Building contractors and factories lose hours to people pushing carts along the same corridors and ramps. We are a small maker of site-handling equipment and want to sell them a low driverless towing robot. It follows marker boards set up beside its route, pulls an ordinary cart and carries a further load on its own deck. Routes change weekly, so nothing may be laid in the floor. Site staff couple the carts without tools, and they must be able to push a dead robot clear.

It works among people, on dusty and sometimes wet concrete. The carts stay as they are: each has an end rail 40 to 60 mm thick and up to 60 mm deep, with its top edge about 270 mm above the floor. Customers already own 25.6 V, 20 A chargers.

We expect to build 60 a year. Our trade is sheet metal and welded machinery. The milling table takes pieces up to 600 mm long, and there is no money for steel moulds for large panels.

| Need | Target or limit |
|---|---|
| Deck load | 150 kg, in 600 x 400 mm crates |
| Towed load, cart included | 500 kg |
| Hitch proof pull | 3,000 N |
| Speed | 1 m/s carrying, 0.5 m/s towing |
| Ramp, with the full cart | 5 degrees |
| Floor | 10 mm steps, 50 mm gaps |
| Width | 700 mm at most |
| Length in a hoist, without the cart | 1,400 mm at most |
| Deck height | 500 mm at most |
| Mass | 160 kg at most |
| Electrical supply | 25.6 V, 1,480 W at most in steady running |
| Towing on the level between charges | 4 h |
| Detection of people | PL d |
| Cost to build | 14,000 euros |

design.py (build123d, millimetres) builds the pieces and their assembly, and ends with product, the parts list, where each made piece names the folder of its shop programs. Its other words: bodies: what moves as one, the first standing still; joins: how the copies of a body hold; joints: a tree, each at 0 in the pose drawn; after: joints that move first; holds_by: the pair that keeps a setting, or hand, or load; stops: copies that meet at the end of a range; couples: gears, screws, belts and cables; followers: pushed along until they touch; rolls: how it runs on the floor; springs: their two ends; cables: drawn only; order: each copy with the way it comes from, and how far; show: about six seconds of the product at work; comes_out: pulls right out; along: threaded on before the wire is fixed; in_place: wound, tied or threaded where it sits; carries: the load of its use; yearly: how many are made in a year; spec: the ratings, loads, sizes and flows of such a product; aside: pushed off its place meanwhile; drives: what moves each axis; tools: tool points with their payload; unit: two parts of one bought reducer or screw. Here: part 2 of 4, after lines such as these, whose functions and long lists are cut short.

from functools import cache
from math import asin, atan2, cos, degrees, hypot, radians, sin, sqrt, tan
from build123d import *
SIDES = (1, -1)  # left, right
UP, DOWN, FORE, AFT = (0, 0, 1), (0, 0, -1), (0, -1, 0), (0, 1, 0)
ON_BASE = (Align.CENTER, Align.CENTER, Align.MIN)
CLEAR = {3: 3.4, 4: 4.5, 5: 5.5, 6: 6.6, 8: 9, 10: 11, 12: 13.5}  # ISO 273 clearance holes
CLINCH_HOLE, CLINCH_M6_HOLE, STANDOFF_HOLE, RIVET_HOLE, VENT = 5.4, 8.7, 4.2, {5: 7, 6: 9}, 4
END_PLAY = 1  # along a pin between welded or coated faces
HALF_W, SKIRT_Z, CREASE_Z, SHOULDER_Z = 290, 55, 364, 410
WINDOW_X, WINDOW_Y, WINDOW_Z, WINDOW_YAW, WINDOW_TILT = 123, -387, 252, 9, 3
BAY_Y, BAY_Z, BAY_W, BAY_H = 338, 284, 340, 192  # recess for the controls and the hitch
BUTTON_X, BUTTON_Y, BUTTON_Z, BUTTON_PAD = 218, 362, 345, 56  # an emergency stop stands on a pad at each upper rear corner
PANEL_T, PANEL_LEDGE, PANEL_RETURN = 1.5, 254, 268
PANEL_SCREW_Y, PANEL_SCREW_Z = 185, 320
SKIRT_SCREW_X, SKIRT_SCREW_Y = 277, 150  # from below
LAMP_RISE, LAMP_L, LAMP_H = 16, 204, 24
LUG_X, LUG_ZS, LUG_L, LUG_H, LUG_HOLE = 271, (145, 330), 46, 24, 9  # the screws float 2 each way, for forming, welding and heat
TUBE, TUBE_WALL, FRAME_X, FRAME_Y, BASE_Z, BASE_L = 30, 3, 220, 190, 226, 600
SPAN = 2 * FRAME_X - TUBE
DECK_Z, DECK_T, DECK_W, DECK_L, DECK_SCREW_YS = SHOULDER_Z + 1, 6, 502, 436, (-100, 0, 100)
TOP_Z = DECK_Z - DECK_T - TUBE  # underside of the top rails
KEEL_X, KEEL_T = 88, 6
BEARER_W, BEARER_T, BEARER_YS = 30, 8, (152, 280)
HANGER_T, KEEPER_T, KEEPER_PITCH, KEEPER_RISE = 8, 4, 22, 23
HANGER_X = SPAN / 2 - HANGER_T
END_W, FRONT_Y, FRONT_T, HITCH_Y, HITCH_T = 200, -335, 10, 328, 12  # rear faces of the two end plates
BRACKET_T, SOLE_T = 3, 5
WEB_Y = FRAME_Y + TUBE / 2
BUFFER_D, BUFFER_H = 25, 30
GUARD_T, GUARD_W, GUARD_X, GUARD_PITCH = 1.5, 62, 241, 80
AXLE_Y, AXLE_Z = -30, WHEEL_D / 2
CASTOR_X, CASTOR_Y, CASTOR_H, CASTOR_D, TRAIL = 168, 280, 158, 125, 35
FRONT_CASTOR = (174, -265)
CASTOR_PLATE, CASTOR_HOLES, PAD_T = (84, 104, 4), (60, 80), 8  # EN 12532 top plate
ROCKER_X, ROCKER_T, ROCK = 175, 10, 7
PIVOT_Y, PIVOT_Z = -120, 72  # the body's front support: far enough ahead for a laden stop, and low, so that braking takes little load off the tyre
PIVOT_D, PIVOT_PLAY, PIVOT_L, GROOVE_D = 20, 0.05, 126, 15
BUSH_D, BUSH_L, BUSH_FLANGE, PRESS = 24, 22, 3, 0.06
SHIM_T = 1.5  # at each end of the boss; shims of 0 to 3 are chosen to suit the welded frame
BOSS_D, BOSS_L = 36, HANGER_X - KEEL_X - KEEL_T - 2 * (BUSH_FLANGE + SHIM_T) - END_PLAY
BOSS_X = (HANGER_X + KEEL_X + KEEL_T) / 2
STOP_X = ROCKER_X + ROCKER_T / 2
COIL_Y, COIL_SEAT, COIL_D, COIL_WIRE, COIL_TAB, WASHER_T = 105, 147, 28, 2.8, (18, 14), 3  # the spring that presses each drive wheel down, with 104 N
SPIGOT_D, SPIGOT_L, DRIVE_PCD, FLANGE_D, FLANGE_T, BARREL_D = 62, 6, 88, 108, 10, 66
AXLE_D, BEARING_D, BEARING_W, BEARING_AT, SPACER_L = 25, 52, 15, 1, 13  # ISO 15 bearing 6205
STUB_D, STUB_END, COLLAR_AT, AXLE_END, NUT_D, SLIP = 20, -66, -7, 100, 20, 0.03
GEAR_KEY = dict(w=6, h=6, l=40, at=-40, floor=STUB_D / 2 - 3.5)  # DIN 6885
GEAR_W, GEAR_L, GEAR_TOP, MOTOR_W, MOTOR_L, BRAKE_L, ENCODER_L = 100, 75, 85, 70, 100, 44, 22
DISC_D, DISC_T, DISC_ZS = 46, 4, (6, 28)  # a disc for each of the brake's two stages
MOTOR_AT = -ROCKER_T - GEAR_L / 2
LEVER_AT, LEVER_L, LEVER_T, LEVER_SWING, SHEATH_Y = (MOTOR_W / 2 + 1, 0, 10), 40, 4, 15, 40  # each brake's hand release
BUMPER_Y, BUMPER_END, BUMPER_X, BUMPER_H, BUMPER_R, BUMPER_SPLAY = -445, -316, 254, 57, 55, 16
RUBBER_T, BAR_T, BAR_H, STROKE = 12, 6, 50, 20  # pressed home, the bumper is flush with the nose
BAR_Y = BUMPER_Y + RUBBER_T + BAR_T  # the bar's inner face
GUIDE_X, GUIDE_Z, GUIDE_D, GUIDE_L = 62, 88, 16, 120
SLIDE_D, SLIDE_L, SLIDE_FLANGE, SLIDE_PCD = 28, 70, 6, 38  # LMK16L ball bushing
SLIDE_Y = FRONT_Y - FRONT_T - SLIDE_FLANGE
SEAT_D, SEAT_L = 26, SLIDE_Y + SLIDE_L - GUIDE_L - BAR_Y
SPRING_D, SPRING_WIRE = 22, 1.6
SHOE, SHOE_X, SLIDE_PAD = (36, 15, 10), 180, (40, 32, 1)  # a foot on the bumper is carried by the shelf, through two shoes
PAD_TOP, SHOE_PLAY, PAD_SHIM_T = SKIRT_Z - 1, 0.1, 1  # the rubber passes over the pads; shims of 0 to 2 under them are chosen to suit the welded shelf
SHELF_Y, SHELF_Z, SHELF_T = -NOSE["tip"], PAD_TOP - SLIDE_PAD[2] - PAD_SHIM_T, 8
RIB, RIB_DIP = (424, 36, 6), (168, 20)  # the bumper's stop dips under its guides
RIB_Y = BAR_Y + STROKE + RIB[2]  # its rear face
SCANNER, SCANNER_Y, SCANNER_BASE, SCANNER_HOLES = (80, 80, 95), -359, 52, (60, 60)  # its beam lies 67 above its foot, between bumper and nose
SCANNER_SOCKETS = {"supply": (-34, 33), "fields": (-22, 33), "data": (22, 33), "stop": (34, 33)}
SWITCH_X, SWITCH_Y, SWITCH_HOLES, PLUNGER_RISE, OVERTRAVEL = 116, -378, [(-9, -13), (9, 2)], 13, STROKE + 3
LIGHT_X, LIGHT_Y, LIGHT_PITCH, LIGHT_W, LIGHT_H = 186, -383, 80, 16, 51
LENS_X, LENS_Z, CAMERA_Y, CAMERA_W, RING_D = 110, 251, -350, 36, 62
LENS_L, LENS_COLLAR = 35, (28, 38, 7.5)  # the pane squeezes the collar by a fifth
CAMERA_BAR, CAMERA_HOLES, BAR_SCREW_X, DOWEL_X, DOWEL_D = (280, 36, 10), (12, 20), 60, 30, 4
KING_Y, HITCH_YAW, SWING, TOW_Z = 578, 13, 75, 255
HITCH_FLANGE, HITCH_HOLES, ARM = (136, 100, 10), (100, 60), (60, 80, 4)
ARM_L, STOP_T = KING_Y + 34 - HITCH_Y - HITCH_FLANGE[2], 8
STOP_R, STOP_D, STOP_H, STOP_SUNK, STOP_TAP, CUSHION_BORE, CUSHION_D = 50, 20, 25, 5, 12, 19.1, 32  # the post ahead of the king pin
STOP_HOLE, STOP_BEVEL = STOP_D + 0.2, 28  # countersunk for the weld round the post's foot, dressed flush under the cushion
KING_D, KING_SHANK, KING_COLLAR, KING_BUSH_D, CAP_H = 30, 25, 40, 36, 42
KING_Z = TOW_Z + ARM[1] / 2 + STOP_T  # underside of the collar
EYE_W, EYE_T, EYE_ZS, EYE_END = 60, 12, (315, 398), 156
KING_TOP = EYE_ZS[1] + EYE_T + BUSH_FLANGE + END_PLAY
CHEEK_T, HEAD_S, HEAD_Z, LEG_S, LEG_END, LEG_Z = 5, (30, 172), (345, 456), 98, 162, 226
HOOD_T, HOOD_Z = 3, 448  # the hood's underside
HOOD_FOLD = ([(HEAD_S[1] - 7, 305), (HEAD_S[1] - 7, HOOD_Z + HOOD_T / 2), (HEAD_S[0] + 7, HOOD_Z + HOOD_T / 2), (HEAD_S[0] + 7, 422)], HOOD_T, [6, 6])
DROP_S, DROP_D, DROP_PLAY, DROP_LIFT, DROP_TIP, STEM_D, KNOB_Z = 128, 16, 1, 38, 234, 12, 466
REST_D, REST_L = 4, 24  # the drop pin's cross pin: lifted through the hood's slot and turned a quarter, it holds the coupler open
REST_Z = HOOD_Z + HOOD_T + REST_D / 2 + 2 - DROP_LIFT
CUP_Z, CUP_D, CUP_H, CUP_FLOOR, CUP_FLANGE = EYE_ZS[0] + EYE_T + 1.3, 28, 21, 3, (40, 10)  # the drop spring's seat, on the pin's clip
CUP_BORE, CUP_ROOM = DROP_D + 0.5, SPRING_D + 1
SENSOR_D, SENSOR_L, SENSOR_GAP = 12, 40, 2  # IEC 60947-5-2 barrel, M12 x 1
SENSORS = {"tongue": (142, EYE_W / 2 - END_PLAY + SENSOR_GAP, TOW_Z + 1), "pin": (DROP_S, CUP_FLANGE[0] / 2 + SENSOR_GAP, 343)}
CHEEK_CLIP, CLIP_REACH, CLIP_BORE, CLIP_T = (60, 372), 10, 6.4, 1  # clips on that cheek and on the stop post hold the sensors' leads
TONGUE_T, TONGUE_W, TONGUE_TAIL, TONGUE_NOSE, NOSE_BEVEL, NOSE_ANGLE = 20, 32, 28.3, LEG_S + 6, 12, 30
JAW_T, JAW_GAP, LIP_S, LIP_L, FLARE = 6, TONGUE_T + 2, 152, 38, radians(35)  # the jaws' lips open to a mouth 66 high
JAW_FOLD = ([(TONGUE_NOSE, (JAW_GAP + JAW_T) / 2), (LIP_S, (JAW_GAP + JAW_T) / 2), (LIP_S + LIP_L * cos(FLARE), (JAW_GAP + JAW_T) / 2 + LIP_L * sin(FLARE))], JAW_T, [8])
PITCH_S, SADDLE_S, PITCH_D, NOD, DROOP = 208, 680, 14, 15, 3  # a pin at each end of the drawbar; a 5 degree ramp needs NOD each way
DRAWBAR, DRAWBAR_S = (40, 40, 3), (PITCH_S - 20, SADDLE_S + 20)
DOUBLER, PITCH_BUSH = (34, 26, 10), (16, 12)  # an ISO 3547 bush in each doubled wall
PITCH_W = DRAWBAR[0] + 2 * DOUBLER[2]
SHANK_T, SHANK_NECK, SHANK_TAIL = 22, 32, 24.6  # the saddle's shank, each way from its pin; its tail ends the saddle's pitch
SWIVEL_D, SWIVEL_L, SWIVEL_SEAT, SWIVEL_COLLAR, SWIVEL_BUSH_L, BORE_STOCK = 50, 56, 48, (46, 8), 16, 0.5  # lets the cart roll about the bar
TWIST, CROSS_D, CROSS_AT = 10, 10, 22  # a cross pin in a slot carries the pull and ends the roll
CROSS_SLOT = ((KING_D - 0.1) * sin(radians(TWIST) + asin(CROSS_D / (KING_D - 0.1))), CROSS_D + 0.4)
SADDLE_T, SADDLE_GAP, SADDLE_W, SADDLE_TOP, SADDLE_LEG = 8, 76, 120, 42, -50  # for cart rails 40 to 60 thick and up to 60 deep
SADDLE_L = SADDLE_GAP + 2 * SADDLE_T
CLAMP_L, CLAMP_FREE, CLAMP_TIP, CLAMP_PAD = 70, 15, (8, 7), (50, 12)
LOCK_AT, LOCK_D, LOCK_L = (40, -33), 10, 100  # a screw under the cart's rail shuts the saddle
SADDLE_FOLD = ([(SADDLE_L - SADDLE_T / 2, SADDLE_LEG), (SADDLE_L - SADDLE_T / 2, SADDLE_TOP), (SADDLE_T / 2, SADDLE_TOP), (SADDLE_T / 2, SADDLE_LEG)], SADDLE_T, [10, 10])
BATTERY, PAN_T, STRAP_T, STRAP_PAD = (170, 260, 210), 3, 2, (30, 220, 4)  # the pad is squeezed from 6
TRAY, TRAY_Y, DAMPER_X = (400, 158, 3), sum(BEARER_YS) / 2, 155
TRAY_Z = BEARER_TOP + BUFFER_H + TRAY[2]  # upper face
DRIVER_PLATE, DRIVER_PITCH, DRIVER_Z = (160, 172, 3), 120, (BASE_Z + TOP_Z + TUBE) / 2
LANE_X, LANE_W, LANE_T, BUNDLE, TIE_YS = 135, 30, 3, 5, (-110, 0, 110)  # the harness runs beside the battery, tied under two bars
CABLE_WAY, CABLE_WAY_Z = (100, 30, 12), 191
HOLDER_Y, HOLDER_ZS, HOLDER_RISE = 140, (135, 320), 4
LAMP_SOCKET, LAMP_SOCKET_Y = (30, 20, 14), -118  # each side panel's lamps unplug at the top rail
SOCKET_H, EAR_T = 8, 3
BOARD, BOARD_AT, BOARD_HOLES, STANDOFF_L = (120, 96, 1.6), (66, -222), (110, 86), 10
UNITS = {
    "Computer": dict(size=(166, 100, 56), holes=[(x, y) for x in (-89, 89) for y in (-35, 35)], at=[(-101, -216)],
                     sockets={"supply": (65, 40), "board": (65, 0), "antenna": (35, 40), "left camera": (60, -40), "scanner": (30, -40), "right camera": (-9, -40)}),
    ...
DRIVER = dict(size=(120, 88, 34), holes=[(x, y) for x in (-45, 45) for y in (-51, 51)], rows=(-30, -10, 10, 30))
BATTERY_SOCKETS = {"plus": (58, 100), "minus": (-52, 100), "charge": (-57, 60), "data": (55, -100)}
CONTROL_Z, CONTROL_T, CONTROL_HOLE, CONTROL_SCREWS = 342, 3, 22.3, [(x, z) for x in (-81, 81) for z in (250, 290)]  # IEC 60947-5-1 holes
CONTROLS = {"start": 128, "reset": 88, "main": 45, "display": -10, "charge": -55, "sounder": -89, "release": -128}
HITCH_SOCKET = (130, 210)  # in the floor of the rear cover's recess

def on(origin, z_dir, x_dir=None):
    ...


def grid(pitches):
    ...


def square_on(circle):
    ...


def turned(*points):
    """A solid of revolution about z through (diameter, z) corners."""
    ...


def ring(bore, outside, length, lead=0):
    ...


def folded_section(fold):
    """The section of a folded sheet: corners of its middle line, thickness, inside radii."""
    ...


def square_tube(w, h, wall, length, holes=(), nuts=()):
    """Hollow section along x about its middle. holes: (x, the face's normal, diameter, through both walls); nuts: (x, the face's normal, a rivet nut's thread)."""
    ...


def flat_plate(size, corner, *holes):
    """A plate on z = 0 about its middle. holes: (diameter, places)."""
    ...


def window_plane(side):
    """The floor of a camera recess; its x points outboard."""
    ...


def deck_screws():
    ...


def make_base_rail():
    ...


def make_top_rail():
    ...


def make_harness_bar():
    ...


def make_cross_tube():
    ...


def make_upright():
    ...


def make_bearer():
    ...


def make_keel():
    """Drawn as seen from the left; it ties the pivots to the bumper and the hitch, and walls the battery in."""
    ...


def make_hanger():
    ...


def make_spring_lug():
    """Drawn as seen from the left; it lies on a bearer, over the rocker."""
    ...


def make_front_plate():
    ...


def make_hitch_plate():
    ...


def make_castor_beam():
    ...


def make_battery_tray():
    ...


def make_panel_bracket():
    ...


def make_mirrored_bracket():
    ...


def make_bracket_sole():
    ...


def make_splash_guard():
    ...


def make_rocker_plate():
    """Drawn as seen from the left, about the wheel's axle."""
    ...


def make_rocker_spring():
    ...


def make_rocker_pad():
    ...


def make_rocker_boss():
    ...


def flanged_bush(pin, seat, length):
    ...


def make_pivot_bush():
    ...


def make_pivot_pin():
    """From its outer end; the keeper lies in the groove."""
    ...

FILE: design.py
def make_gear_case():
    face = -ROCKER_T
    with BuildPart() as case:
        with BuildSketch(Plane.XY.offset(face)):
            with Locations((0, (GEAR_TOP - GEAR_W / 2) / 2)):
                RectangleRounded(GEAR_W, GEAR_TOP + GEAR_W / 2, 16)
        extrude(amount=-GEAR_L)
        chamfer(case.faces().sort_by(Axis.Z)[0].edges(), 4)
        with Locations((0, 0, face)):
            Cylinder((SPIGOT_D - SLIP) / 2, 3, align=ON_BASE)
            with Locations(*square_on(DRIVE_PCD)):
                Hole(8 / 2, 18)
        chamfer(case.faces().sort_by(Axis.Z)[-1].edges(), 0.8)
        Hole(20.05)
        with Locations((0, 0, MOTOR_AT + 3)):  # gear room
            Cylinder(44, 30, mode=Mode.SUBTRACT)
        with Locations(on((0, GEAR_TOP, MOTOR_AT), AFT)):
            Hole(9.05, 50)
    return case.part


def make_gear_output():
    """Hollow shaft and crown wheel; the teeth are left off"""
    inner, wheel = -ROCKER_T - GEAR_L, MOTOR_AT + 9.5
    body = turned((STUB_D, inner), (40, inner), (40, wheel), (84, wheel), (84, wheel + 8), (40, wheel + 8), (40, COLLAR_AT - 1), (STUB_D + 1, COLLAR_AT - 1), (STUB_D, COLLAR_AT - 1.5))
    with BuildPart() as output:
        add(body)
        Box(GEAR_KEY["w"], STUB_D / 2 + 2.8, 200, align=(Align.CENTER, Align.MIN, Align.CENTER), mode=Mode.SUBTRACT)
    return output.part


def make_motor_rotor():
    """Pinion, shaft, magnets, brake discs and code disc, from the gear case's top face."""
    discs = [(d, MOTOR_L + z + rise) for z in DISC_ZS for d, rise in ((14, 0), (DISC_D, 0), (DISC_D, DISC_T), (14, DISC_T))]
    neck, code = MOTOR_L + BRAKE_L - 4, MOTOR_L + BRAKE_L + 8
    return turned((0, 26 - GEAR_TOP), (18, 26 - GEAR_TOP), (18, -1), (14, -1), (14, 16), (31, 16), (31, MOTOR_L - 16), (14, MOTOR_L - 16), *discs, (14, neck), (8, neck),
                  (8, code), (36, code), (36, code + 2), (0, code + 2))


def motor_section(length, bore, rooms, corner, way=FORE):
    """One stage of the motor's stack with its socket toward way. rooms: (diameter, from, to)."""
    with BuildPart() as stage:
        with BuildSketch():
            RectangleRounded(MOTOR_W, MOTOR_W, corner)
        extrude(amount=length)
        with Locations(on((0, way[1] * (MOTOR_W / 2 - 2), length - 12), way)):
            Cylinder(8, SOCKET_H + 2, align=ON_BASE)
        Cylinder(bore[0] / 2, bore[1], align=ON_BASE, mode=Mode.SUBTRACT)
        for d, low, high in rooms:
            with Locations((0, 0, low)):
                Cylinder(d / 2, high - low, align=ON_BASE, mode=Mode.SUBTRACT)
    return stage.part


def make_motor_stator():
    return motor_section(MOTOR_L, (14.1, MOTOR_L), [(32, 15.5, MOTOR_L - 15.5)], 7)


def make_motor_brake():
    """Two spring brakes on one shaft, with the pivot of their release lever and the arm that holds the release cable's sheath."""
    rooms = [(DISC_D + 2, z - 0.2, z + DISC_T + 0.2) for z in DISC_ZS]
    stage, top = motor_section(BRAKE_L, (15, BRAKE_L), rooms, 20, AFT), LEVER_AT[2] + LEVER_L + 6
    with BuildPart() as brake:
        add(stage)
        with BuildSketch(Plane.YZ.offset(LEVER_AT[0])):
            Polygon((12, 0), (SHEATH_Y, 0), (SHEATH_Y, top), (SHEATH_Y - 8, top), (SHEATH_Y - 8, 8), (12, 8), align=None)
        extrude(amount=LEVER_T)
        with Locations((LEVER_AT[0], 17, 0)):
            Box(2 * LEVER_T, 10, 8, align=ON_BASE)
        with Locations(on(LEVER_AT, (1, 0, 0))):
            Cylinder(4, 2 * LEVER_T)
        with Locations(on(Vector(LEVER_AT) + (LEVER_T / 2, SHEATH_Y, LEVER_L), AFT)):
            Hole(1.5, 8)
    return brake.part


def make_brake_lever():
    """About its pivot; pulled aft, it lifts both of the brake's armatures against the springs."""
    with BuildPart() as lever:
        with BuildSketch(Plane.YZ):
            Circle(7)
            with Locations((0, LEVER_L / 2)):
                SlotCenterToCenter(LEVER_L, 10, rotation=90)
            Circle(4.05, mode=Mode.SUBTRACT)
        extrude(amount=LEVER_T)
    return lever.part


def make_motor_encoder():
    return motor_section(ENCODER_L, (9, 6), [(42, 5, 14)], 26)


def make_castor_plate():
    plate = flat_plate(CASTOR_PLATE, 10, (CLEAR[8], grid(CASTOR_HOLES)))
    race = turned((0, -18), (26, -18), (26, -14.1), (16, -14.1), (16, -6), (62, -6), (66, 0), (0, 0))
    with BuildPart() as top:
        add([plate, race])
    return top.part


def make_castor_fork():
    head = CASTOR_H - CASTOR_PLATE[2] - 6
    with BuildPart() as fork:
        with BuildSketch(Plane.YZ) as leg:
            Polygon((-24, head - 4), (TRAIL - 10, CASTOR_D / 2 - 14), (TRAIL + 18, CASTOR_D / 2 - 14), (24, head - 4), align=None)
            fillet(leg.vertices().group_by(Axis.Y)[0], 10)
        extrude(amount=22.5, both=True)
        Box(39, 200, 2 * head, mode=Mode.SUBTRACT)
        with Locations((0, 0, head - 4)):
            Cylinder(34, 8)
            Hole(8.05, 5)
        with Locations(on((0, TRAIL, CASTOR_D / 2), (1, 0, 0))):
            Cylinder(6, 46)
    return fork.part


def make_castor_wheel():
    with BuildPart() as wheel:
        with BuildSketch(Plane.XZ) as section:
            half = [(6.05, 19.3), (16, 19.3), (20, 7), (44, 7), (48, 17), (CASTOR_D / 2, 17)]
            Polygon(*[(r, -z) for r, z in half], *reversed(half), align=None)
            fillet(section.vertices().group_by(Axis.X)[-1], 7)
        revolve(axis=Axis.Z)
    return wheel.part


# ======== Bumper and sensors
def bumper_fold(depth, t):
    """The middle line of a layer t thick whose face lies depth inside the bumper's."""
    middle, splay = depth + t / 2, radians(BUMPER_SPLAY)
    corner = Vector(BUMPER_X - middle * tan(radians(45) - splay / 2), BUMPER_Y + middle)
    end_y = BUMPER_END - (RUBBER_T + BAR_T - middle) * sin(splay)
    end = Vector(corner.X + (end_y - corner.Y) * tan(splay), end_y)
    return [(-end.X, end.Y), (-corner.X, corner.Y), (corner.X, corner.Y), (end.X, end.Y)], t, [BUMPER_R - depth - t] * 2


def boss_holes():
    """On the bar's inner face: they place the bosses for welding, and let the tap run out."""
    return [(s * GUIDE_X, BAR_Y, GUIDE_Z - SKIRT_Z - BUMPER_H / 2) for s in SIDES]


def make_bumper_bar():
    section = folded_section(bumper_fold(RUBBER_T, BAR_T))
    with BuildPart() as bar:
        extrude(section, amount=BAR_H / 2, both=True)
        with Locations(*[on(at, AFT) for at in boss_holes()]):
            Hole(CLEAR[12] / 2, 2 * BAR_T)
    return bar.part


def make_bumper_rubber():
    corners, t, radii = bumper_fold(0, RUBBER_T)
    with BuildPart() as rubber:
        with BuildLine() as path:
            FilletPolyline(*corners, radius=radii[0] + t / 2)
        way = (Vector(corners[1]) - Vector(corners[0])).normalized()
        with BuildSketch(Plane(corners[0], x_dir=way.rotate(Axis.Z, -90), z_dir=way)) as section:
            Rectangle(t, BUMPER_H)
            fillet(section.vertices().group_by(Axis.X)[-1], 6)
        sweep(path=path.wire())
    return rubber.part


def make_weld_boss():  # faced and tapped M12 after welding, for the bumper's guides and the saddle's clamp
    return turned((12, 0), (SEAT_D, 0), (SEAT_D, SEAT_L - 0.5), (SEAT_D - 1, SEAT_L), (12, SEAT_L))


def make_bumper_shoe():
    with BuildPart() as shoe:
        Box(*SHOE)
    return shoe.part


def make_pad_shim():
    return flat_plate((*SLIDE_PAD[:2], PAD_SHIM_T), 2)


def make_bumper_spring():
    return ring(SPRING_D - 2 * SPRING_WIRE, SPRING_D, GUIDE_L - SLIDE_L)


def make_guide_screw():
    body = turned((0, -GUIDE_L - 18), (11, -GUIDE_L - 18), (12, -GUIDE_L - 17), (12, -GUIDE_L), (GUIDE_D - 0.04, -GUIDE_L), (GUIDE_D - 0.04, 0), (24, 0), (24, 10), (22, 11), (0, 11))
    return with_socket(body, 8, 11, 6)


def make_ball_bushing():
    flange = flat_plate((37, 37, SLIDE_FLANGE), 5, (CLEAR[4], square_on(SLIDE_PCD)))
    with BuildPart() as bushing:
        add(flange)
        Cylinder(SLIDE_D / 2, SLIDE_L, align=ON_BASE)
        chamfer(bushing.faces().sort_by(Axis.Z)[-1].edges(), 0.8)
        Hole(GUIDE_D / 2)
    return bushing.part


def switch_screws():
    return [(s * SWITCH_X + x, SWITCH_Y + y) for s in SIDES for x, y in SWITCH_HOLES]


def light_screws():
    return [(s * LIGHT_X + end * LIGHT_PITCH / 2, LIGHT_Y) for s in SIDES for end in SIDES]


def scanner_screws():
    return [(x, SCANNER_Y + y) for x, y in grid(SCANNER_HOLES)]


def make_sensor_shelf():  # welded to the frame; it lies within the pressed bumper's outline and clear of the castors' sweep
    half = [(222, SHELF_Y), (252, -404), (260, -369), (140, -369), (128, -355), (96, FRONT_Y + 3), (47, FRONT_Y + 3), (40, SCANNER_Y + SCANNER[1] / 2)]
    with BuildPart() as shelf:
        with BuildSketch() as outline:
            Polygon(*half, *[(-x, y) for x, y in reversed(half)], align=None)
            fillet(outline.vertices(), 6)
            for d, places in ((CLEAR[5], scanner_screws()), (4, switch_screws() + light_screws())):
                with Locations(*places):
                    Circle(d / 2, mode=Mode.SUBTRACT)
        extrude(amount=SHELF_T)
    return shelf.part


def make_stop_rib():
    """Drawn as seen from the front; it stiffens the shelf and ends the bumper's stroke."""
    w, h, t = RIB
    with BuildPart() as rib:
        with BuildSketch():
            Rectangle(w, h, align=(Align.CENTER, Align.MIN))
            with Locations((0, h)):
                RectangleRounded(RIB_DIP[0], 2 * RIB_DIP[1], 6, mode=Mode.SUBTRACT)
            with Locations(*[(s * SHOE_X, 0) for s in SIDES]):
                RectangleRounded(SHOE[0] + 12, 2 * (SKIRT_Z - SHELF_Z + SHOE[2] + 4), 3, mode=Mode.SUBTRACT)
            with Locations(*[(s * SWITCH_X, PLUNGER_RISE) for s in SIDES]):
                Circle(5, mode=Mode.SUBTRACT)
        extrude(amount=t)
    return rib.part


def make_shelf_gusset():
    """Drawn as seen from the left; it leads a blow on the bumper up into the keel, and stays under and behind the scanner's field."""
    face = FRONT_Y - FRONT_T
    with BuildPart() as gusset:
        with BuildSketch() as outline:
            Polygon((RIB_Y, SHELF_Z), (face, SHELF_Z), (face, BASE_Z - 10), (face - 8, BASE_Z - 10), (face - 14, 108), (RIB_Y, SHELF_Z + RIB[1]), align=None)
            fillet([v for v in outline.vertices() if 100 < v.Y < 170], 20)
        extrude(amount=KEEL_T)
    return gusset.part


def make_scanner():
    high = SCANNER[2]
    base, head = flat_plate((*SCANNER[:2], SCANNER_BASE), 4), turned((0, SCANNER_BASE), (56, SCANNER_BASE), (64, high - 14), (64, high - 3), (58, high), (0, high))
    with BuildPart() as scanner:
        add([base, head])
        with Locations(*[(x, y, SCANNER_BASE) for x, y in SCANNER_SOCKETS.values()]):
            Cylinder(5, SOCKET_H, align=ON_BASE)
        with Locations(*grid(SCANNER_HOLES)):
            Hole(5 / 2, 10)
    return scanner.part


def make_bumper_switch():
    body = flat_plate((28, 42, 25), 2, (CLEAR[4], SWITCH_HOLES))
    with BuildPart() as switch:
        add(body)
        with Locations((0, 14, 25)):
            Cylinder(5, SOCKET_H, align=ON_BASE)
        with Locations(on((0, -21, PLUNGER_RISE), FORE)):
            Hole(3.55, 12 + OVERTRAVEL)
    return switch.part


def make_switch_plunger():
    length = SWITCH_Y - 21 + 12 - BAR_Y
    return turned((0, 0), (4, 0), (7, 1.5), (7, length), (0, length))


def make_front_light():
    ears = flat_plate((LIGHT_PITCH + 12, LIGHT_W - 4, EAR_T), 5, (CLEAR[4], [(s * LIGHT_PITCH / 2, 0) for s in SIDES]))
    with BuildPart() as light:
        Box(LIGHT_PITCH - 12, LIGHT_W, LIGHT_H, align=ON_BASE)
        fillet(light.edges().filter_by(lambda e: e.center().Z > 1), 6)
        add(ears)
    return light.part


def make_camera_bar():
    over_plate = FRONT_Y - FRONT_T / 2 - CAMERA_Y
    with BuildPart() as bar:
        Box(*CAMERA_BAR, align=ON_BASE)
        with Locations(*[(s * LENS_X, 0, LENS_Z - CAMERA_W / 2 - BASE_Z) for s in SIDES]):  # seats, cut in one setting
            Box(CAMERA_W + 0.1, 50, 10, align=ON_BASE, mode=Mode.SUBTRACT)
            with Locations(*grid(CAMERA_HOLES)):
                Hole(CLEAR[3] / 2)
        with BuildSketch():
            with Locations(*[(s * BAR_SCREW_X, over_plate) for s in SIDES]):
                Circle(CLEAR[5] / 2)
            with Locations((DOWEL_X, over_plate)):
                Circle((DOWEL_D + SLIP) / 2)
            with Locations((-DOWEL_X, over_plate)):  # the second dowel only clocks the bar
                SlotOverall(DOWEL_D + 2, DOWEL_D + SLIP)
        extrude(amount=CAMERA_BAR[2], mode=Mode.SUBTRACT)
    return bar.part


def make_camera():
    """About the middle of its body; it looks along +z, and y is up."""
    lens = turned((0, 0), (34, 0), (34, 23), (30, 23), (30, 32), (34, 34), (34, LENS_L), (26, LENS_L), (24, 33), (0, 33))  # its bezel holds the ring light against a shoulder
    with BuildPart() as camera:
        Box(CAMERA_W, CAMERA_W, 30)
        chamfer(camera.edges().filter_by(Axis.Z), 1)
        add(lens)
        with Locations((0, 0, -15 - SOCKET_H / 2)):
            Box(14, 9, SOCKET_H)
        with Locations(*[on((x, -CAMERA_W / 2, z), FORE) for x, z in grid(CAMERA_HOLES)]):
            Hole(3 / 2, 7)
    return camera.part


def make_ring_light():
    return turned((30, 23), (RING_D, 23), (RING_D, 32), (RING_D - 4, 34), (34, 34), (30, 32))


def make_lens_collar():
    """Black foam from the lens's rim to the pane, mitred to the pane's yaw: the lens sees no reflection of its ring light."""
    bore, outside, length = LENS_COLLAR
    tube = ring(bore, outside, 2 * length)
    with BuildPart() as collar:
        add(tube)
        split(bisect_by=Plane(Pos(0, 0, length) * Rot(0, WINDOW_YAW, 0)), keep=Keep.BOTTOM)
    return collar.part


def make_status_lamp():
    with BuildPart() as lamp:
        with BuildSketch():
            RectangleRounded(LAMP_L, LAMP_H, 8)
        extrude(amount=3)
        fillet(lamp.faces().sort_by(Axis.Z)[-1].edges(), 2)
        with Locations((0, 0, -2)):  # grommet of its lead
            Cylinder(3.8, 4)
    return lamp.part


def make_floor_light():
    return flat_plate((12, 250, 6), 3)


def make_antenna():
    return turned((0, -4), (8, -4), (8, 0), (30, 0), (29, 4), (24, 6), (0, 6))


# ======== Hitch
def make_hitch_flange():
    return flat_plate(HITCH_FLANGE, 10, (CLEAR[12], grid(HITCH_HOLES)))


def make_hitch_arm():
    return square_tube(*ARM, ARM_L, [(KING_Y - HITCH_Y - HITCH_FLANGE[2] - ARM_L / 2, UP, KING_SHANK, True)])


def make_stop_plate():
    with BuildPart() as plate:
        with BuildSketch():
            with Locations((0, -STOP_R / 2)):
                RectangleRounded(ARM[0] - 14, STOP_R + 54, 8)
            Circle(KING_SHANK / 2, mode=Mode.SUBTRACT)
        extrude(amount=STOP_T)
        with Locations((0, -STOP_R, STOP_T)):
            CounterSinkHole(STOP_HOLE / 2, STOP_BEVEL / 2, counter_sink_angle=90)
    return plate.part


def make_stop_post():  # welded all round from above, and plug welded from below
    with BuildPart() as post:
        Cylinder(STOP_D / 2, STOP_SUNK + STOP_H, align=ON_BASE)
        with Locations((0, 0, STOP_SUNK + STOP_H)):
            Hole(5 / 2, STOP_TAP)
    return post.part


def make_king_pin():
    """From the underside of its collar."""
    shank, journal, step, collar, top = KING_SHANK - 0.1, KING_D - 0.1, 1 - STOP_T - ARM[1], EYE_ZS[0] - BUSH_FLANGE - KING_Z, KING_TOP - KING_Z
    return turned((0, step - 16), (NUT_D - 2, step - 16), (NUT_D, step - 15), (NUT_D, step - 3), (NUT_D - 1.6, step - 3), (NUT_D - 1.6, step), (shank - 2, step), (shank, step + 1), (shank, 0),
                  (KING_COLLAR, 0), (KING_COLLAR, collar), (journal, collar), (journal, top - 1), (journal - 2, top), (10, top), (10, top - 22), (0, top - 22))


def make_king_cap():
    return turned((CLEAR[10], 0), (KING_COLLAR, 0), (KING_COLLAR, CAP_H - 6), (KING_COLLAR - 12, CAP_H), (18, CAP_H), (18, CAP_H - 12), (CLEAR[10], CAP_H - 12))


def make_king_bush():
    return flanged_bush(KING_D, KING_BUSH_D, EYE_T + BUSH_FLANGE)


def eye_plate(ears):
    face = CUSHION_D / 2 - STOP_R * cos(radians(SWING))
    half = [(face, STOP_R + 7), (face + 12, STOP_R + 7), (face + 45, EYE_W / 2)]
    with BuildPart() as eye:
        with BuildSketch() as outline:
            Circle(EYE_W / 2)
            Rectangle(EYE_END, EYE_W, align=(Align.MIN, Align.CENTER))
            if ears:  # they meet the stop post's cushion
                Polygon(*[(s, -y) for s, y in half], *reversed(half), align=None)
                fillet([v for v in outline.vertices() if abs(v.Y) > STOP_R], 4)
            Circle(KING_BUSH_D / 2, mode=Mode.SUBTRACT)
            with Locations((DROP_S, 0)):
                Circle((DROP_D + DROP_PLAY) / 2, mode=Mode.SUBTRACT)
        extrude(amount=EYE_T)
    return eye.part


def make_lower_eye():
    return eye_plate(ears=True)


def make_upper_eye():
    return eye_plate(ears=False)


def make_coupler_jaw():
    section = folded_section(JAW_FOLD)
    with BuildPart() as jaw:
        extrude(section, amount=EYE_W / 2, both=True)
        with Locations(on((DROP_S, JAW_GAP / 2 + JAW_T, 0), AFT)):
            Hole((DROP_D + DROP_PLAY) / 2, 2 * JAW_T)
    return jaw.part


def make_coupler_cheek():
    with BuildPart() as plate:
        with BuildSketch() as outline:
            Polygon((LEG_S, LEG_Z), (LEG_END, LEG_Z), (LEG_END, 276), (HEAD_S[1], 298), (HEAD_S[1], HEAD_Z[1]), (HEAD_S[0], HEAD_Z[1]), (HEAD_S[0], HEAD_Z[0] + 10), (LEG_S, HEAD_Z[0]), align=None)
            fillet(outline.vertices(), 12)
        extrude(amount=CHEEK_T)
    return plate.part


def make_sensor_cheek():  # the left cheek, tapped for both sensors and the clip of their leads
    blank = make_coupler_cheek()
    with BuildPart() as plate:
        add(blank)
        with Locations(*[(s, z) for s, _, z in SENSORS.values()]):
            Hole(SENSOR_D / 2)
        with Locations(CHEEK_CLIP):
            Hole(5 / 2)
    return plate.part


def make_hitch_sensor():
    """Its face stands on z = 0."""
    return turned((0, 0), (SENSOR_D - 1, 0), (SENSOR_D, 0.5), (SENSOR_D, SENSOR_L - 6), (8, SENSOR_L - 5), (6, SENSOR_L), (0, SENSOR_L))


def make_coupler_hood():
    section = folded_section(HOOD_FOLD)
    with BuildPart() as hood:
        extrude(section, amount=EYE_W / 2, both=True)
        with BuildSketch(Plane((DROP_S, HOOD_Z, 0), x_dir=(1, 0, 0), z_dir=AFT)):
            SlotOverall(REST_L + 4, STEM_D + DROP_PLAY)
        extrude(amount=HOOD_T, mode=Mode.SUBTRACT)
    return hood.part


def make_drop_pin():  # its shoulder stops under the hood; DIN 6799 groove
    groove, shoulder, top = EYE_ZS[0] + EYE_T - DROP_TIP, HOOD_Z - DROP_LIFT - DROP_TIP, KNOB_Z + 18 - DROP_TIP
    body = turned((0, 0), (DROP_D - 6, 0), (DROP_D, 4), (DROP_D, groove), (12, groove), (12, groove + 1.35), (DROP_D, groove + 1.35), (DROP_D, shoulder), (STEM_D, shoulder), (STEM_D, top - 1.5), (STEM_D - 3, top), (0, top))
    with BuildPart() as pin:
        add(body)
        with Locations(on((0, 0, REST_Z - DROP_TIP), (1, 0, 0))):
            Hole(REST_D / 2)
    return pin.part


def make_drop_cup():  # its flange stands before the sensor only while the pin is down through both jaws
    flange, t = CUP_FLANGE
    return turned((CUP_BORE, 0), (CUP_D - 1, 0), (CUP_D, 0.5), (CUP_D, CUP_H - t), (flange, CUP_H - t), (flange, CUP_H),
                  (CUP_ROOM + 2, CUP_H), (CUP_ROOM, CUP_H - 1), (CUP_ROOM, CUP_FLOOR), (CUP_BORE, CUP_FLOOR))


def make_drop_spring():
    return ring(SPRING_D - 2 * SPRING_WIRE, SPRING_D, EYE_ZS[1] - CUP_Z - CUP_FLOOR)


def make_drop_knob():
    with BuildPart() as knob:
        with BuildSketch(Plane.XZ) as section:
            Polygon((STEM_D / 2, 0), (14, 0), (14, 12), (25, 22), (25, 44), (0, 44), (0, 20), (STEM_D / 2, 20), align=None)
            fillet(section.vertices().group_by(Axis.X)[-1], 10)
        revolve(axis=Axis.Z)
    return knob.part


def tongue_blank():  # its shoulders meet the cheeks when its hole is under the drop pin; its tail ends the drawbar's pitch
    wide, shoulder = EYE_W / 2 - END_PLAY, EYE_W / 2 + CHEEK_T
    half = [(TONGUE_NOSE, wide - 12), (TONGUE_NOSE + 18, wide), (LEG_END, wide), (LEG_END, shoulder), (LEG_END + 8, shoulder), (DRAWBAR_S[0] - 7, TONGUE_W / 2), (PITCH_S + TONGUE_TAIL, TONGUE_W / 2)]
    with BuildPart() as tongue:
        with BuildSketch():
            Polygon(*[(s, -y) for s, y in half], *reversed(half), align=None)
            with Locations((DROP_S, 0)):
                Circle((DROP_D + DROP_PLAY) / 2, mode=Mode.SUBTRACT)
        extrude(amount=TONGUE_T)
    return tongue.part


def make_tongue():
    blank = tongue_blank()
    with BuildPart() as tongue:
        add(blank)
        with BuildSketch(Plane.XZ):  # the nose is bevelled above and below
            for face, way in ((0, 1), (TONGUE_T, -1)):
                Polygon((TONGUE_NOSE, face), (TONGUE_NOSE + NOSE_BEVEL, face), (TONGUE_NOSE, face + way * NOSE_BEVEL * tan(radians(NOSE_ANGLE))), align=None)
        extrude(amount=EYE_W, both=True, mode=Mode.SUBTRACT)
        with Locations(on((PITCH_S, 0, TONGUE_T / 2), AFT)):
            Hole(PITCH_D / 2)
    return tongue.part


def make_drawbar():
    return square_tube(*DRAWBAR, DRAWBAR_S[1] - DRAWBAR_S[0], [(end * (SADDLE_S - PITCH_S) / 2, AFT, PITCH_BUSH[0], True) for end in SIDES])


def make_pitch_doubler():
    return flat_plate(DOUBLER, 8, (PITCH_BUSH[0], [(0, 0)]))


def make_saddle_shank():
    with BuildPart() as shank:
        with Locations(((SHANK_NECK - SHANK_TAIL) / 2, 0)):
            Box(SHANK_NECK + SHANK_TAIL, TONGUE_W, SHANK_T)
        with Locations(on((0, 0, 0), AFT)):
            Hole(PITCH_D / 2)
    return shank.part

def make_pitch_pin():  # DIN 6799 groove
    d, groove = PITCH_D - 0.1, PITCH_W + END_PLAY
    return turned((0, -4), (18, -4), (18, 0), (d, 0), (d, groove), (9, groove), (9, groove + 1.15), (d, groove + 1.15), (d, groove + 4), (d - 2, groove + 5), (0, groove + 5))


def make_swivel_pin():
    """From the rear face of its collar, which is welded to the shank."""
    (collar, t), journal, end = SWIVEL_COLLAR, KING_D - 0.1, BUSH_FLANGE + SWIVEL_SEAT
    body = turned((0, -t), (collar, -t), (collar, 0), (journal, 0), (journal, end - 1), (journal - 2, end), (0, end))
    with BuildPart() as pin:
        add(body)
        with BuildSketch(Plane.YZ):
            with Locations((0, BUSH_FLANGE + CROSS_AT)):
                SlotOverall(*CROSS_SLOT)
        extrude(amount=KING_D, both=True, mode=Mode.SUBTRACT)
    return pin.part


def make_swivel_boss():
    rough = KING_BUSH_D - BORE_STOCK
    body = turned((SWIVEL_D, 0), (SWIVEL_D, SWIVEL_L), (rough + 1.6, SWIVEL_L), (rough, SWIVEL_L - 0.8), (rough, SWIVEL_SEAT), (KING_BUSH_D, SWIVEL_SEAT), (KING_BUSH_D, 0.55), (rough + 1.6, 0))
    with BuildPart() as boss:
        add(body)
        with Locations(on((0, 0, CROSS_AT), (1, 0, 0))):
            Hole(CROSS_D / 2)
    return boss.part


def make_cart_saddle():
    """Drawn on its side: x aft from its front face, y up."""
    section, (across, low) = folded_section(SADDLE_FOLD), LOCK_AT
    with BuildPart() as saddle:
        extrude(section, amount=SADDLE_W / 2, both=True)
        for x, way, lock in ((0, -1, LOCK_D), (SADDLE_L, 1, CLEAR[LOCK_D])):
            with Locations(on((x, 0, 0), (way, 0, 0))):  # greases the swivel in front; passes the clamp screw behind
                Hole(CLEAR[12] / 2, SADDLE_T + 1)
            with Locations(on((x, low, -across), (way, 0, 0))):
                Hole(lock / 2, SADDLE_T + 1)
    return saddle.part


def star_screw(d, knob, *tip):
    """A screw with a star knob, which stands on z = 0."""
    body = turned(*tip, (d, 0), (d + 10, 0), (d + 10, 12), (knob, 16), (knob, 28), (knob - 6, 31), (0, 31))
    with BuildPart() as screw:
        add(body)
        with PolarLocations(0.56 * knob, 7):
            Cylinder(0.16 * knob, 40, align=ON_BASE, mode=Mode.SUBTRACT)
    return screw.part


def make_clamp_screw():
    d, length = CLAMP_TIP
    return star_screw(12, 50, (0, -CLAMP_L), (d - 1, -CLAMP_L), (d, 0.5 - CLAMP_L), (d, length - CLAMP_L), (12, length - CLAMP_L))


def make_clamp_pad():
    """Its face stands on z = 0; the cup in which it swivels is left off"""
    (d, t), (tip, deep) = CLAMP_PAD, CLAMP_TIP
    return turned((0, 0), (d, 0), (d, 5), (20, t), (tip, t), (tip, t - deep), (0, t - deep))


def make_lock_screw():
    return star_screw(LOCK_D, 40, (0, -LOCK_L), (LOCK_D - 2, -LOCK_L), (LOCK_D, 1 - LOCK_L))


# ======== Electrics
def unit_screws(end):
    """Fixing points of the units on the front (-1) or rear (1) tray."""
    return [(x + dx, y + dy) for unit in UNITS.values() for x, y in unit["at"] if y * end > 0 for dx, dy in unit["holes"]]


def board_screws():
    return [(BOARD_AT[0] + x, BOARD_AT[1] + y) for x, y in grid(BOARD_HOLES)]


def damper_places(end):
    return [(s * DAMPER_X, end * y) for s in SIDES for y in BEARER_YS]


def tray(end, *holes):
    with BuildPart() as plate:
        with BuildSketch():
            RectangleRounded(TRAY[0], TRAY[1], 8)
            with Locations((0, -end * TRAY[1] / 2)):  # lets the battery strap out
                RectangleRounded(38, 62, 4, mode=Mode.SUBTRACT)
            for d, places in ((CLEAR[6], damper_places(end)), (CLINCH_HOLE, unit_screws(end)), *holes):
                with Locations(*[(x, y - end * TRAY_Y) for x, y in places]):
                    Circle(d / 2, mode=Mode.SUBTRACT)
        extrude(amount=TRAY[2])
    return plate.part


def make_control_tray():
    return tray(-1, (STANDOFF_HOLE, board_screws()))


def make_power_tray():
    return tray(1)


def make_driver_plate():
    return flat_plate(DRIVER_PLATE, 8, (CLEAR[5], grid((DRIVER_PITCH, TOP_Z - BASE_Z))), (CLINCH_HOLE, DRIVER["holes"]))


def make_operator_panel():
    half = [(72, CONTROL_Z - 33), (72, 240), (100, 240), (160, CONTROL_Z - 33), (160, CONTROL_Z + 32)]
    with BuildPart() as panel:
        with BuildSketch() as outline:
            Polygon(*half, *[(-x, z) for x, z in reversed(half)], align=None)
            fillet(outline.vertices(), 4)
            with Locations(*[(x, CONTROL_Z) for x in CONTROLS.values()]):
                Circle(CONTROL_HOLE / 2, mode=Mode.SUBTRACT)
            with Locations(*CONTROL_SCREWS):
                Circle(CLEAR[5] / 2, mode=Mode.SUBTRACT)
        extrude(amount=CONTROL_T)
    return panel.part


def make_motion_board():
    return flat_plate(BOARD, 3, (3.2, grid(BOARD_HOLES)))


def cased_unit(unit, fins=0):
    """A bought electrical unit on its fixing flange, with keyed sockets and cooling grooves on top."""
    w, l, h = unit["size"]
    flange = flat_plate((max(w, *(2 * x + 12 for x, _ in unit["holes"])), max(l, *(2 * y + 12 for _, y in unit["holes"])), EAR_T), 3, (CLEAR[4], unit["holes"]))
    with BuildPart() as case:
        add(flange)
        with BuildSketch():
            RectangleRounded(w, l, 3)
        extrude(amount=h)
        if fins:
            with Locations((-0.1 * w, 0, h)):
                with GridLocations(8, 0, fins, 1):
                    Box(4, 0.6 * l, 16, mode=Mode.SUBTRACT)
        if "sockets" in unit:
            with BuildSketch(Plane.XY.offset(h)):
                with Locations(*unit["sockets"].values()):
                    Trapezoid(13, 11, 80)
            extrude(amount=SOCKET_H)
    return case.part


def make_motor_driver():
    case = cased_unit(DRIVER, 9)
    with BuildPart() as driver:
        add(case)
        with Locations(*[(0, y, DRIVER["size"][2] / 2) for y in DRIVER["rows"]]):  # sockets at both ends
            Box(DRIVER["size"][0] + 2 * SOCKET_H, 14, 12)
    return driver.part


def make_battery():
    case = flat_plate(BATTERY, 8)
    with BuildPart() as battery:
        add(case)
        with Locations(*[(x, y, BATTERY[2]) for x, y in BATTERY_SOCKETS.values()]):
            Cylinder(9, SOCKET_H, align=ON_BASE)
        with Locations(*[(s * 55, -20, BATTERY[2]) for s in SIDES]):  # hand holds
            Box(24, 90, 40, mode=Mode.SUBTRACT)
    return battery.part


def panel_device(*head):
    """A 22 mm panel device: its barrel and plug lie behind z = 0."""
    return turned((0, -44), (12, -44), (12, -36), (20, -36), (20, -16), (22, -15), (22, 0), *head)


def make_stop_button():
    return panel_device((30, 0), (30, 10), (20, 10), (20, 16), (40, 17), (40, 24), (30, 29), (0, 31))


def make_push_button():
    return panel_device((28, 0), (28, 8), (22, 9), (21, 11), (0, 11))


def make_sounder():
    return panel_device((28, 0), (28, 11), (24, 13), (6, 13), (6, 8), (0, 8))


def make_charge_socket():
    return panel_device((30, 0), (30, 3), (26, 3), (26, 14), (19, 14), (19, 2), (0, 2))


def make_socket_cap():  # stretched over the socket's collar
    return turned((25.2, 5), (30, 5), (30, 16), (28, 17), (0, 17), (0, 14), (25.2, 14))


def make_hitch_socket():  # IEC 61076-2-106, M16 x 0.75
    return panel_device((28, 0), (28, 4), (16, 4), (16, 12), (0, 12))


def make_hitch_plug():
    return turned((16, 4), (20, 4), (20, 20), (16, 22), (14, 40), (0, 40), (0, 13), (16, 13))


def make_release_barrel():
    body = panel_device((28, 0), (28, 4), (0, 4))
    with BuildPart() as barrel:
        add(body)
        Hole(4.05)
    return barrel.part


def make_release_knob():
    return turned((0, -28), (8, -28), (8, 4), (14, 4), (14, 16), (32, 20), (32, 26), (26, 29), (0, 29))


def make_display():
    barrel, bezel = panel_device((0, 0)), flat_plate((50, 30, 9), 3)
    with BuildPart() as display:
        add([barrel, bezel])
        with Locations((0, 0, 9)):
            Box(42, 22, 1, mode=Mode.SUBTRACT)
    return display.part


def make_main_switch():
    body = turned((0, -38), (46, -38), (46, -CONTROL_T), (22, -CONTROL_T), (22, 11), (20, 12), (0, 12))
    with BuildPart() as switch:
        add(body)
        Box(6, 20, 32, align=ON_BASE)
        with Locations(*[(s * 13, 0, -42) for s in SIDES]):
            Cylinder(5, SOCKET_H)
    return switch.part


# ======== Standard parts
def with_socket(body, across_flats, top, depth):
    with BuildPart() as screw:
        add(body)
        with BuildSketch(Plane.XY.offset(top)):
            RegularPolygon(across_flats / 2, 6, major_radius=False)
        extrude(amount=-depth, mode=Mode.SUBTRACT)
    return screw.part


@cache
def make_cap_screw(d, length):  # ISO 4762
    head, key = {3: (5.5, 2.5), 4: (7, 3), 5: (8.5, 4), 6: (10, 5), 8: (13, 6), 10: (16, 8), 12: (18, 10)}[d]
    return with_socket(turned((0, -length), (d - 0.8, -length), (d, 0.4 - length), (d, 0), (head, 0), (head, 0.9 * d), (head - 0.2 * d, d), (0, d)), key, d, 0.55 * d)


@cache
def make_button_screw(d, length):  # ISO 7380
    head, key, high = {5: 9.5, 6: 10.5}[d], d - 2, 0.55 * d
    with BuildPart() as screw:
        with BuildSketch(Plane.XZ):
            with BuildLine():
                Polyline((0.4 * d, high), (0, high), (0, -length), (d / 2 - 0.5, -length), (d / 2, 0.5 - length), (d / 2, 0), (head / 2, 0), (head / 2, 0.4))
                RadiusArc((0.4 * d, high), (head / 2, 0.4), head / 2)
            make_face()
        revolve(axis=Axis.Z)
    return with_socket(screw.part, key, high, 0.35 * d)


def make_sunk_screw(d, length):  # ISO 10642
    head = 2.24 * d
    return with_socket(turned((0, -length), (d - 1, -length), (d, 0.5 - length), (d, (d - head) / 2), (head, 0), (0, 0)), d - 2, 0, 0.4 * d)


def make_dowel(d, length):  # ISO 2338
    return turned((0, 0), (d - 1, 0), (d, 0.5), (d, length - 0.5), (d - 1, length), (0, length))


def make_locknut():  # GUK M20 x 1
    body = turned((NUT_D, 0), (32, 0), (32, 6), (27, 9.6), (NUT_D, 9.6))
    with BuildPart() as nut:
        add(body)
        with PolarLocations(16, 4):
            Box(4, 4, 20, mode=Mode.SUBTRACT)
    return nut.part


def make_thin_nut(d, across_flats):
    with BuildPart() as nut:
        with BuildSketch():
            RegularPolygon(across_flats / 2, 6, major_radius=False, rotation=30)
            Circle(d / 2, mode=Mode.SUBTRACT)
        extrude(amount=6)
    return nut.part


def make_panel_nut():
    return make_thin_nut(22, 27)


def make_clinch_nut(d, shank, body, high):
    return turned((d, -0.9), (shank, -0.9), (shank, 0), (body, 0), (body, high), (d, high))


def make_rivet_nut(d):
    """Its small head lies flush with z = 0; the bulge that setting forms behind the wall is left off"""
    body, length = RIVET_HOLE[d], 2 * d + 1
    return turned((d + 0.4, 0), (body + 1, 0), (body, -0.5), (body, -length), (d, -length), (d, -4), (d + 0.4, -4))


def make_cable_tie():
    """Round a harness bar, whose top lies at y = 0, and the cables under it."""
    with BuildPart() as tie:
        with BuildSketch():
            with Locations((0, -(LANE_T + BUNDLE) / 2)):
                RectangleRounded(LANE_W + 2.4, LANE_T + BUNDLE + 2.4, 1.2)
                Rectangle(LANE_W, LANE_T + BUNDLE, mode=Mode.SUBTRACT)
            Rectangle(7, 5, align=(Align.CENTER, Align.MIN))
        extrude(amount=2.4, both=True)
    return tie.part


def make_cable_holder():
    base = flat_plate((19, 19, 1.5), 2)
    with BuildPart() as holder:
        add(base)
        Box(8, 10, HOLDER_RISE + 3, align=ON_BASE)
        with Locations(on((0, 0, HOLDER_RISE), AFT)):
            Hole(1.6)
    return holder.part


def make_lead_clip():
    """A P-clip about its screw's hole; the leads run along x."""
    loop = CLIP_BORE / 2 + CLIP_T
    with BuildPart() as clip:
        with BuildSketch(Plane.YZ):
            with Locations((-CLIP_REACH, 0)):
                Rectangle(CLIP_REACH + 6, 2 * CLIP_T, align=(Align.MIN, Align.MIN))
            with Locations((-CLIP_REACH, loop)):
                Circle(loop)
                Circle(CLIP_BORE / 2, mode=Mode.SUBTRACT)
        extrude(amount=6, both=True)
        Hole(CLEAR[5] / 2)
    return clip.part


def make_edge_trim():
    w, h, r = CABLE_WAY
    with BuildPart() as trim:
        with BuildSketch():
            RectangleRounded(w + 8, h + 8, r + 4)
            RectangleRounded(w - 3, h - 3, r - 1.5, mode=Mode.SUBTRACT)
        extrude(amount=FRONT_T / 2 + 1.5, both=True)
        with BuildSketch():
            Rectangle(w + 10, h + 10)
            RectangleRounded(w, h, r, mode=Mode.SUBTRACT)
        extrude(amount=FRONT_T / 2, both=True, mode=Mode.SUBTRACT)
    return trim.part


def make_clip(bore, outside, t, gap):
    with BuildPart() as clip:
        with BuildSketch():
            Circle(outside / 2)
            Circle(bore / 2, mode=Mode.SUBTRACT)
            Rectangle(outside, gap, align=(Align.MIN, Align.CENTER), mode=Mode.SUBTRACT)
        extrude(amount=t)
    return clip.part


def make_key(key):
    with BuildPart() as bar:
        with BuildSketch():
            SlotOverall(key["l"], key["w"])
        extrude(amount=key["h"])
    return bar.part


def make_bearing_ring(bore, outside):
    body = ring(bore, outside, BEARING_W)
    with BuildPart() as race:
        add(body)
        chamfer([e for e in race.edges().filter_by(GeomType.CIRCLE) if round(2 * e.radius) in (AXLE_D, BEARING_D)], 0.8)
    return race.part


def make_tube_plug(w, h, wall):
    """Its head stands on z = 0; the ribs of its shank are left off"""
    head = flat_plate((w, h, 4), wall + 1)
    with BuildPart() as plug:
        add(head)
        chamfer(plug.faces().sort_by(Axis.Z)[-1].edges(), 1.5)
        with BuildSketch():
            RectangleRounded(w - 2 * wall, h - 2 * wall, 1)
            RectangleRounded(w - 2 * wall - 5, h - 2 * wall - 5, 1, mode=Mode.SUBTRACT)
        extrude(amount=-12)
        chamfer(plug.faces().sort_by(Axis.Z)[0].outer_wire().edges(), 0.8)
    return plug.part


def make_buffer():
    """Rubber buffer with an M6 stud below z = 0 and an M6 thread in its top."""
    return turned((0, -8), (6, -8), (6, 0), (BUFFER_D, 0), (BUFFER_D, BUFFER_H), (6, BUFFER_H), (6, BUFFER_H - 9), (0, BUFFER_H - 9))


# ======== Places
def lengthwise(side, x, t, y=0, z=0):
    """A plate drawn as seen from the left, lying between x and x + t on that side."""
    return on((x if side > 0 else -x - t, y, z), (1, 0, 0), AFT)


def outboard(side, x, y, z):
    """z points outboard and y up."""
    return on((side * x, y, z), (side, 0, 0), (0, side, 0))


def facing(way, x, y, z):
    """z points fore or aft and y up."""
    return on((x, y, z), way, (-way[1], 0, 0))


def each(part, places):
    return [place * part for place in places]


CORNERS = [(side, end) for end in (-1, 1) for side in SIDES]  # front left, front right, rear left, rear right
AXLES = [outboard(side, ROCKER_X + ROCKER_T, AXLE_Y, AXLE_Z) for side in SIDES]
MOTORS = [Pos(side * (ROCKER_X + ROCKER_T + MOTOR_AT), AXLE_Y, AXLE_Z + GEAR_TOP) for side in SIDES]
LEVERS = [motor * Pos(0, 0, MOTOR_L) * Pos(LEVER_AT) for motor in MOTORS]
CASTORS = [Pos(side * x, y) for x, y in (FRONT_CASTOR, (CASTOR_X, CASTOR_Y)) for side in SIDES]
PANELS = [Rot(0, 0, turn) * Rot(90, 0, 0) for turn in (0, 180)]
LUGS = [on((side * LUG_X, end * (WEB_Y + BRACKET_T), z), (0, end, 0), (side, 0, 0)) for side, end in CORNERS for z in LUG_ZS]
DRIVERS = [outboard(side, FRAME_X + TUBE / 2 + DRIVER_PLATE[2], 0, DRIVER_Z) for side in SIDES]
GUIDES = [facing(AFT, side * GUIDE_X, SLIDE_Y, GUIDE_Z) for side in SIDES]
CAMERAS = [facing(FORE, side * LENS_X, CAMERA_Y, LENS_Z) for side in SIDES]
WINDOWS = [window_plane(side).location for side in SIDES]
DEVICES = {name: facing(AFT, x, HITCH_Y + CONTROL_T, CONTROL_Z) for name, x in CONTROLS.items()}
BUTTONS = [facing(AFT, side * BUTTON_X, BUTTON_Y, BUTTON_Z) for side in SIDES]
LAMP_SOCKETS = [outboard(side, FRAME_X + TUBE / 2, LAMP_SOCKET_Y, TOP_Z + TUBE / 2) for side in SIDES]
UNIT_FIXINGS = [Pos(x, y, TRAY_Z) for end in (-1, 1) for x, y in unit_screws(end)] + [place * Pos(hole) for place in DRIVERS for hole in DRIVER["holes"]]
COUPLER = Pos(0, KING_Y) * Rot(0, 0, 90 + HITCH_YAW)
SENSOR_FACES = [COUPLER * facing(FORE, s, -across, z) for s, across, z in SENSORS.values()]
LEAD_CLIPS = [COUPLER * facing(FORE, CHEEK_CLIP[0], -EYE_W / 2 - CHEEK_T, CHEEK_CLIP[1]), Pos(0, KING_Y - STOP_R, KING_Z + STOP_H) * Rot(0, 0, 90)]
HITCH_PLUG = facing(AFT, HITCH_SOCKET[0], BAY_Y, HITCH_SOCKET[1])
BAR = COUPLER * Pos(PITCH_S, 0, TOW_Z) * Rot(0, DROOP, 0)  # the drawbar slopes down to the cart
SHANK = BAR * Pos(SADDLE_S - PITCH_S, 0) * Rot(0, -DROOP, 0)
SWIVEL = SHANK * on((SHANK_NECK + SWIVEL_COLLAR[1], 0, 0), (1, 0, 0), UP)
SADDLE = SHANK * Pos(SHANK_NECK + SWIVEL_COLLAR[1] + BUSH_FLANGE + SWIVEL_L, 0)
DOUBLERS = [BAR * facing((0, side, 0), s, side * DRAWBAR[0] / 2, 0) for s in (0, SADDLE_S - PITCH_S) for side in SIDES]
PITCH_PINS = [place * on((0, PITCH_W / 2, 0), FORE, UP) for place in (BAR * Rot(0, -DROOP, 0), SHANK)]
CLAMP_BOSS, LOCK = (SADDLE * on((SADDLE_L, *at), (1, 0, 0)) for at in ((0, 0), LOCK_AT))
CLAMP = CLAMP_BOSS * Pos(0, 0, SEAT_L + CLAMP_FREE)
FLIP = Rot(180, 0, 0)


def stands(name):
    return [Pos(x, y, TRAY_Z) for x, y in UNITS[name]["at"]]


if __name__ == "__main__":
    assembly = Compound(children=[
        lengthwise(1, 0, 0) * make_battery_tray(),  # Battery tray-1
        *each(make_keel(), [lengthwise(s, KEEL_X, KEEL_T) for s in SIDES]),  # Keel
        facing(FORE, 0, FRONT_Y, 0) * make_front_plate(),  # Front plate-1
        facing(FORE, 0, HITCH_Y, 0) * make_hitch_plate(),  # Hitch plate-1
        Pos(0, CASTOR_Y, CASTOR_H) * make_castor_beam(),  # Castor beam-1
        *each(make_bearer(), [Pos(0, end * y, BASE_Z + BEARER_T / 2) for end in (-1, 1) for y in BEARER_YS]),  # Bearer
        *each(make_cross_tube(), [Pos(0, end * FRAME_Y, z + TUBE / 2) for z in (BASE_Z, TOP_Z) for end in (-1, 1)]),  # Cross tube
        *each(make_base_rail(), [Pos(s * FRAME_X, 0, BASE_Z + TUBE / 2) * Rot(0, 0, -90 * s) for s in SIDES]),  # Base rail
        *each(make_top_rail(), [Pos(s * FRAME_X, 0, TOP_Z + TUBE / 2) * Rot(0, 0, -90 * s) for s in SIDES]),  # Top rail
        *each(make_upright(), [on((s * FRAME_X, end * FRAME_Y, DRIVER_Z), (s, 0, 0), UP) for s, end in CORNERS]),  # Upright
        *each(make_hanger(), [lengthwise(s, HANGER_X, HANGER_T, PIVOT_Y, PIVOT_Z) for s in SIDES]),  # Hanger
        *each(make_spring_lug(), [lengthwise(s, ROCKER_X, ROCKER_T) for s in SIDES]),  # Spring lug
        *each(make_panel_bracket(), [Rot(0, 0, 180), Location()]),  # Panel bracket
        *each(make_mirrored_bracket(), [FLIP, Rot(0, 180, 0)]),  # Mirrored bracket
        *each(make_bracket_sole(), [Pos(s * SKIRT_SCREW_X, end * SKIRT_SCREW_Y, SKIRT_Z + PANEL_T) * Rot(0, 0, 90 - 90 * end) for s, end in CORNERS]),  # Bracket sole
        *each(make_harness_bar(), [Pos(s * LANE_X, 0, TOP_Z - LANE_T / 2) * Rot(0, 0, 90) for s in SIDES]),  # Harness bar
        *each(make_cable_tie(), [facing(AFT, s * LANE_X, y, TOP_Z) for y in TIE_YS for s in SIDES]),  # Cable tie
        facing(FORE, 0, FRONT_Y - FRONT_T / 2, CABLE_WAY_Z) * make_edge_trim(),  # Edge trim-1
        *each(make_rivet_nut(5), [Pos(x, y, BASE_Z) * FLIP for x, y in grid((2 * FRAME_X, GUARD_PITCH))]),  # Guard nut
        *each(make_rivet_nut(5), [d * Pos(x, y, -DRIVER_PLATE[2]) for d in DRIVERS for x, y in grid((DRIVER_PITCH, TOP_Z - BASE_Z))]),  # Plate nut
        *each(make_rivet_nut(6), [Pos(x, y, DECK_Z - DECK_T) for x, y in deck_screws()]),  # Deck nut
        *each(make_clinch_nut(6, CLINCH_M6_HOLE, 11, 4), [outboard(s, HALF_W - PANEL_T - BRACKET_T, end * PANEL_SCREW_Y, PANEL_SCREW_Z) * FLIP for s, end in CORNERS]),  # Bracket nut
        *each(make_buffer(), [Pos(s * STOP_X, y, BASE_Z) * FLIP for y in (-BEARER_YS[1], BEARER_YS[0]) for s in SIDES]),  # Rocker buffer
        *each(make_tube_plug(TUBE, TUBE, TUBE_WALL), [facing((0, end, 0), s * FRAME_X, end * y, z + TUBE / 2) for y, z in ((BASE_L / 2, BASE_Z), (WEB_Y, TOP_Z)) for s, end in CORNERS]),  # Tube plug
        *each(make_splash_guard(), [outboard(s, GUARD_X, 0, BASE_Z) for s in SIDES]),  # Splash guard
        *each(make_button_screw(5, 16), [Pos(x, y, BASE_Z - GUARD_T) * FLIP for x, y in grid((2 * FRAME_X, GUARD_PITCH))]),  # Guard screw

        *each(make_rocker_plate(), [lengthwise(s, ROCKER_X, ROCKER_T, AXLE_Y, AXLE_Z) for s in SIDES]),  # Rocker plate
        *each(make_rocker_boss(), [outboard(s, BOSS_X - BOSS_L / 2, PIVOT_Y, PIVOT_Z) for s in SIDES]),  # Rocker boss
        *each(make_rocker_pad(), [place * Pos(0, 0, CASTOR_H) for place in CASTORS[:2]]),  # Rocker pad
        *each(make_pivot_bush(), [on((s * BOSS_X + e * (BOSS_L / 2 + BUSH_FLANGE), PIVOT_Y, PIVOT_Z), (-e, 0, 0)) for s in SIDES for e in SIDES]),  # Pivot bush
        *each(ring(PIVOT_D + 0.1, 28, SHIM_T), [on((s * BOSS_X + e * (BOSS_L / 2 + BUSH_FLANGE), PIVOT_Y, PIVOT_Z), (e, 0, 0)) for s in SIDES for e in SIDES]),  # Pivot shim
        *each(ring(21, 37, WASHER_T), [Pos(s * STOP_X, COIL_Y, z) for z in (COIL_SEAT, BASE_Z - WASHER_T) for s in SIDES]),  # Spring seat
        *each(make_rocker_spring(), [Pos(s * STOP_X, COIL_Y, COIL_SEAT + WASHER_T) for s in SIDES]),  # Rocker spring
        *each(make_pivot_pin(), [on((s * (SPAN / 2 + KEEPER_T + 4), PIVOT_Y, PIVOT_Z), (-s, 0, 0)) for s in SIDES]),  # Pivot pin
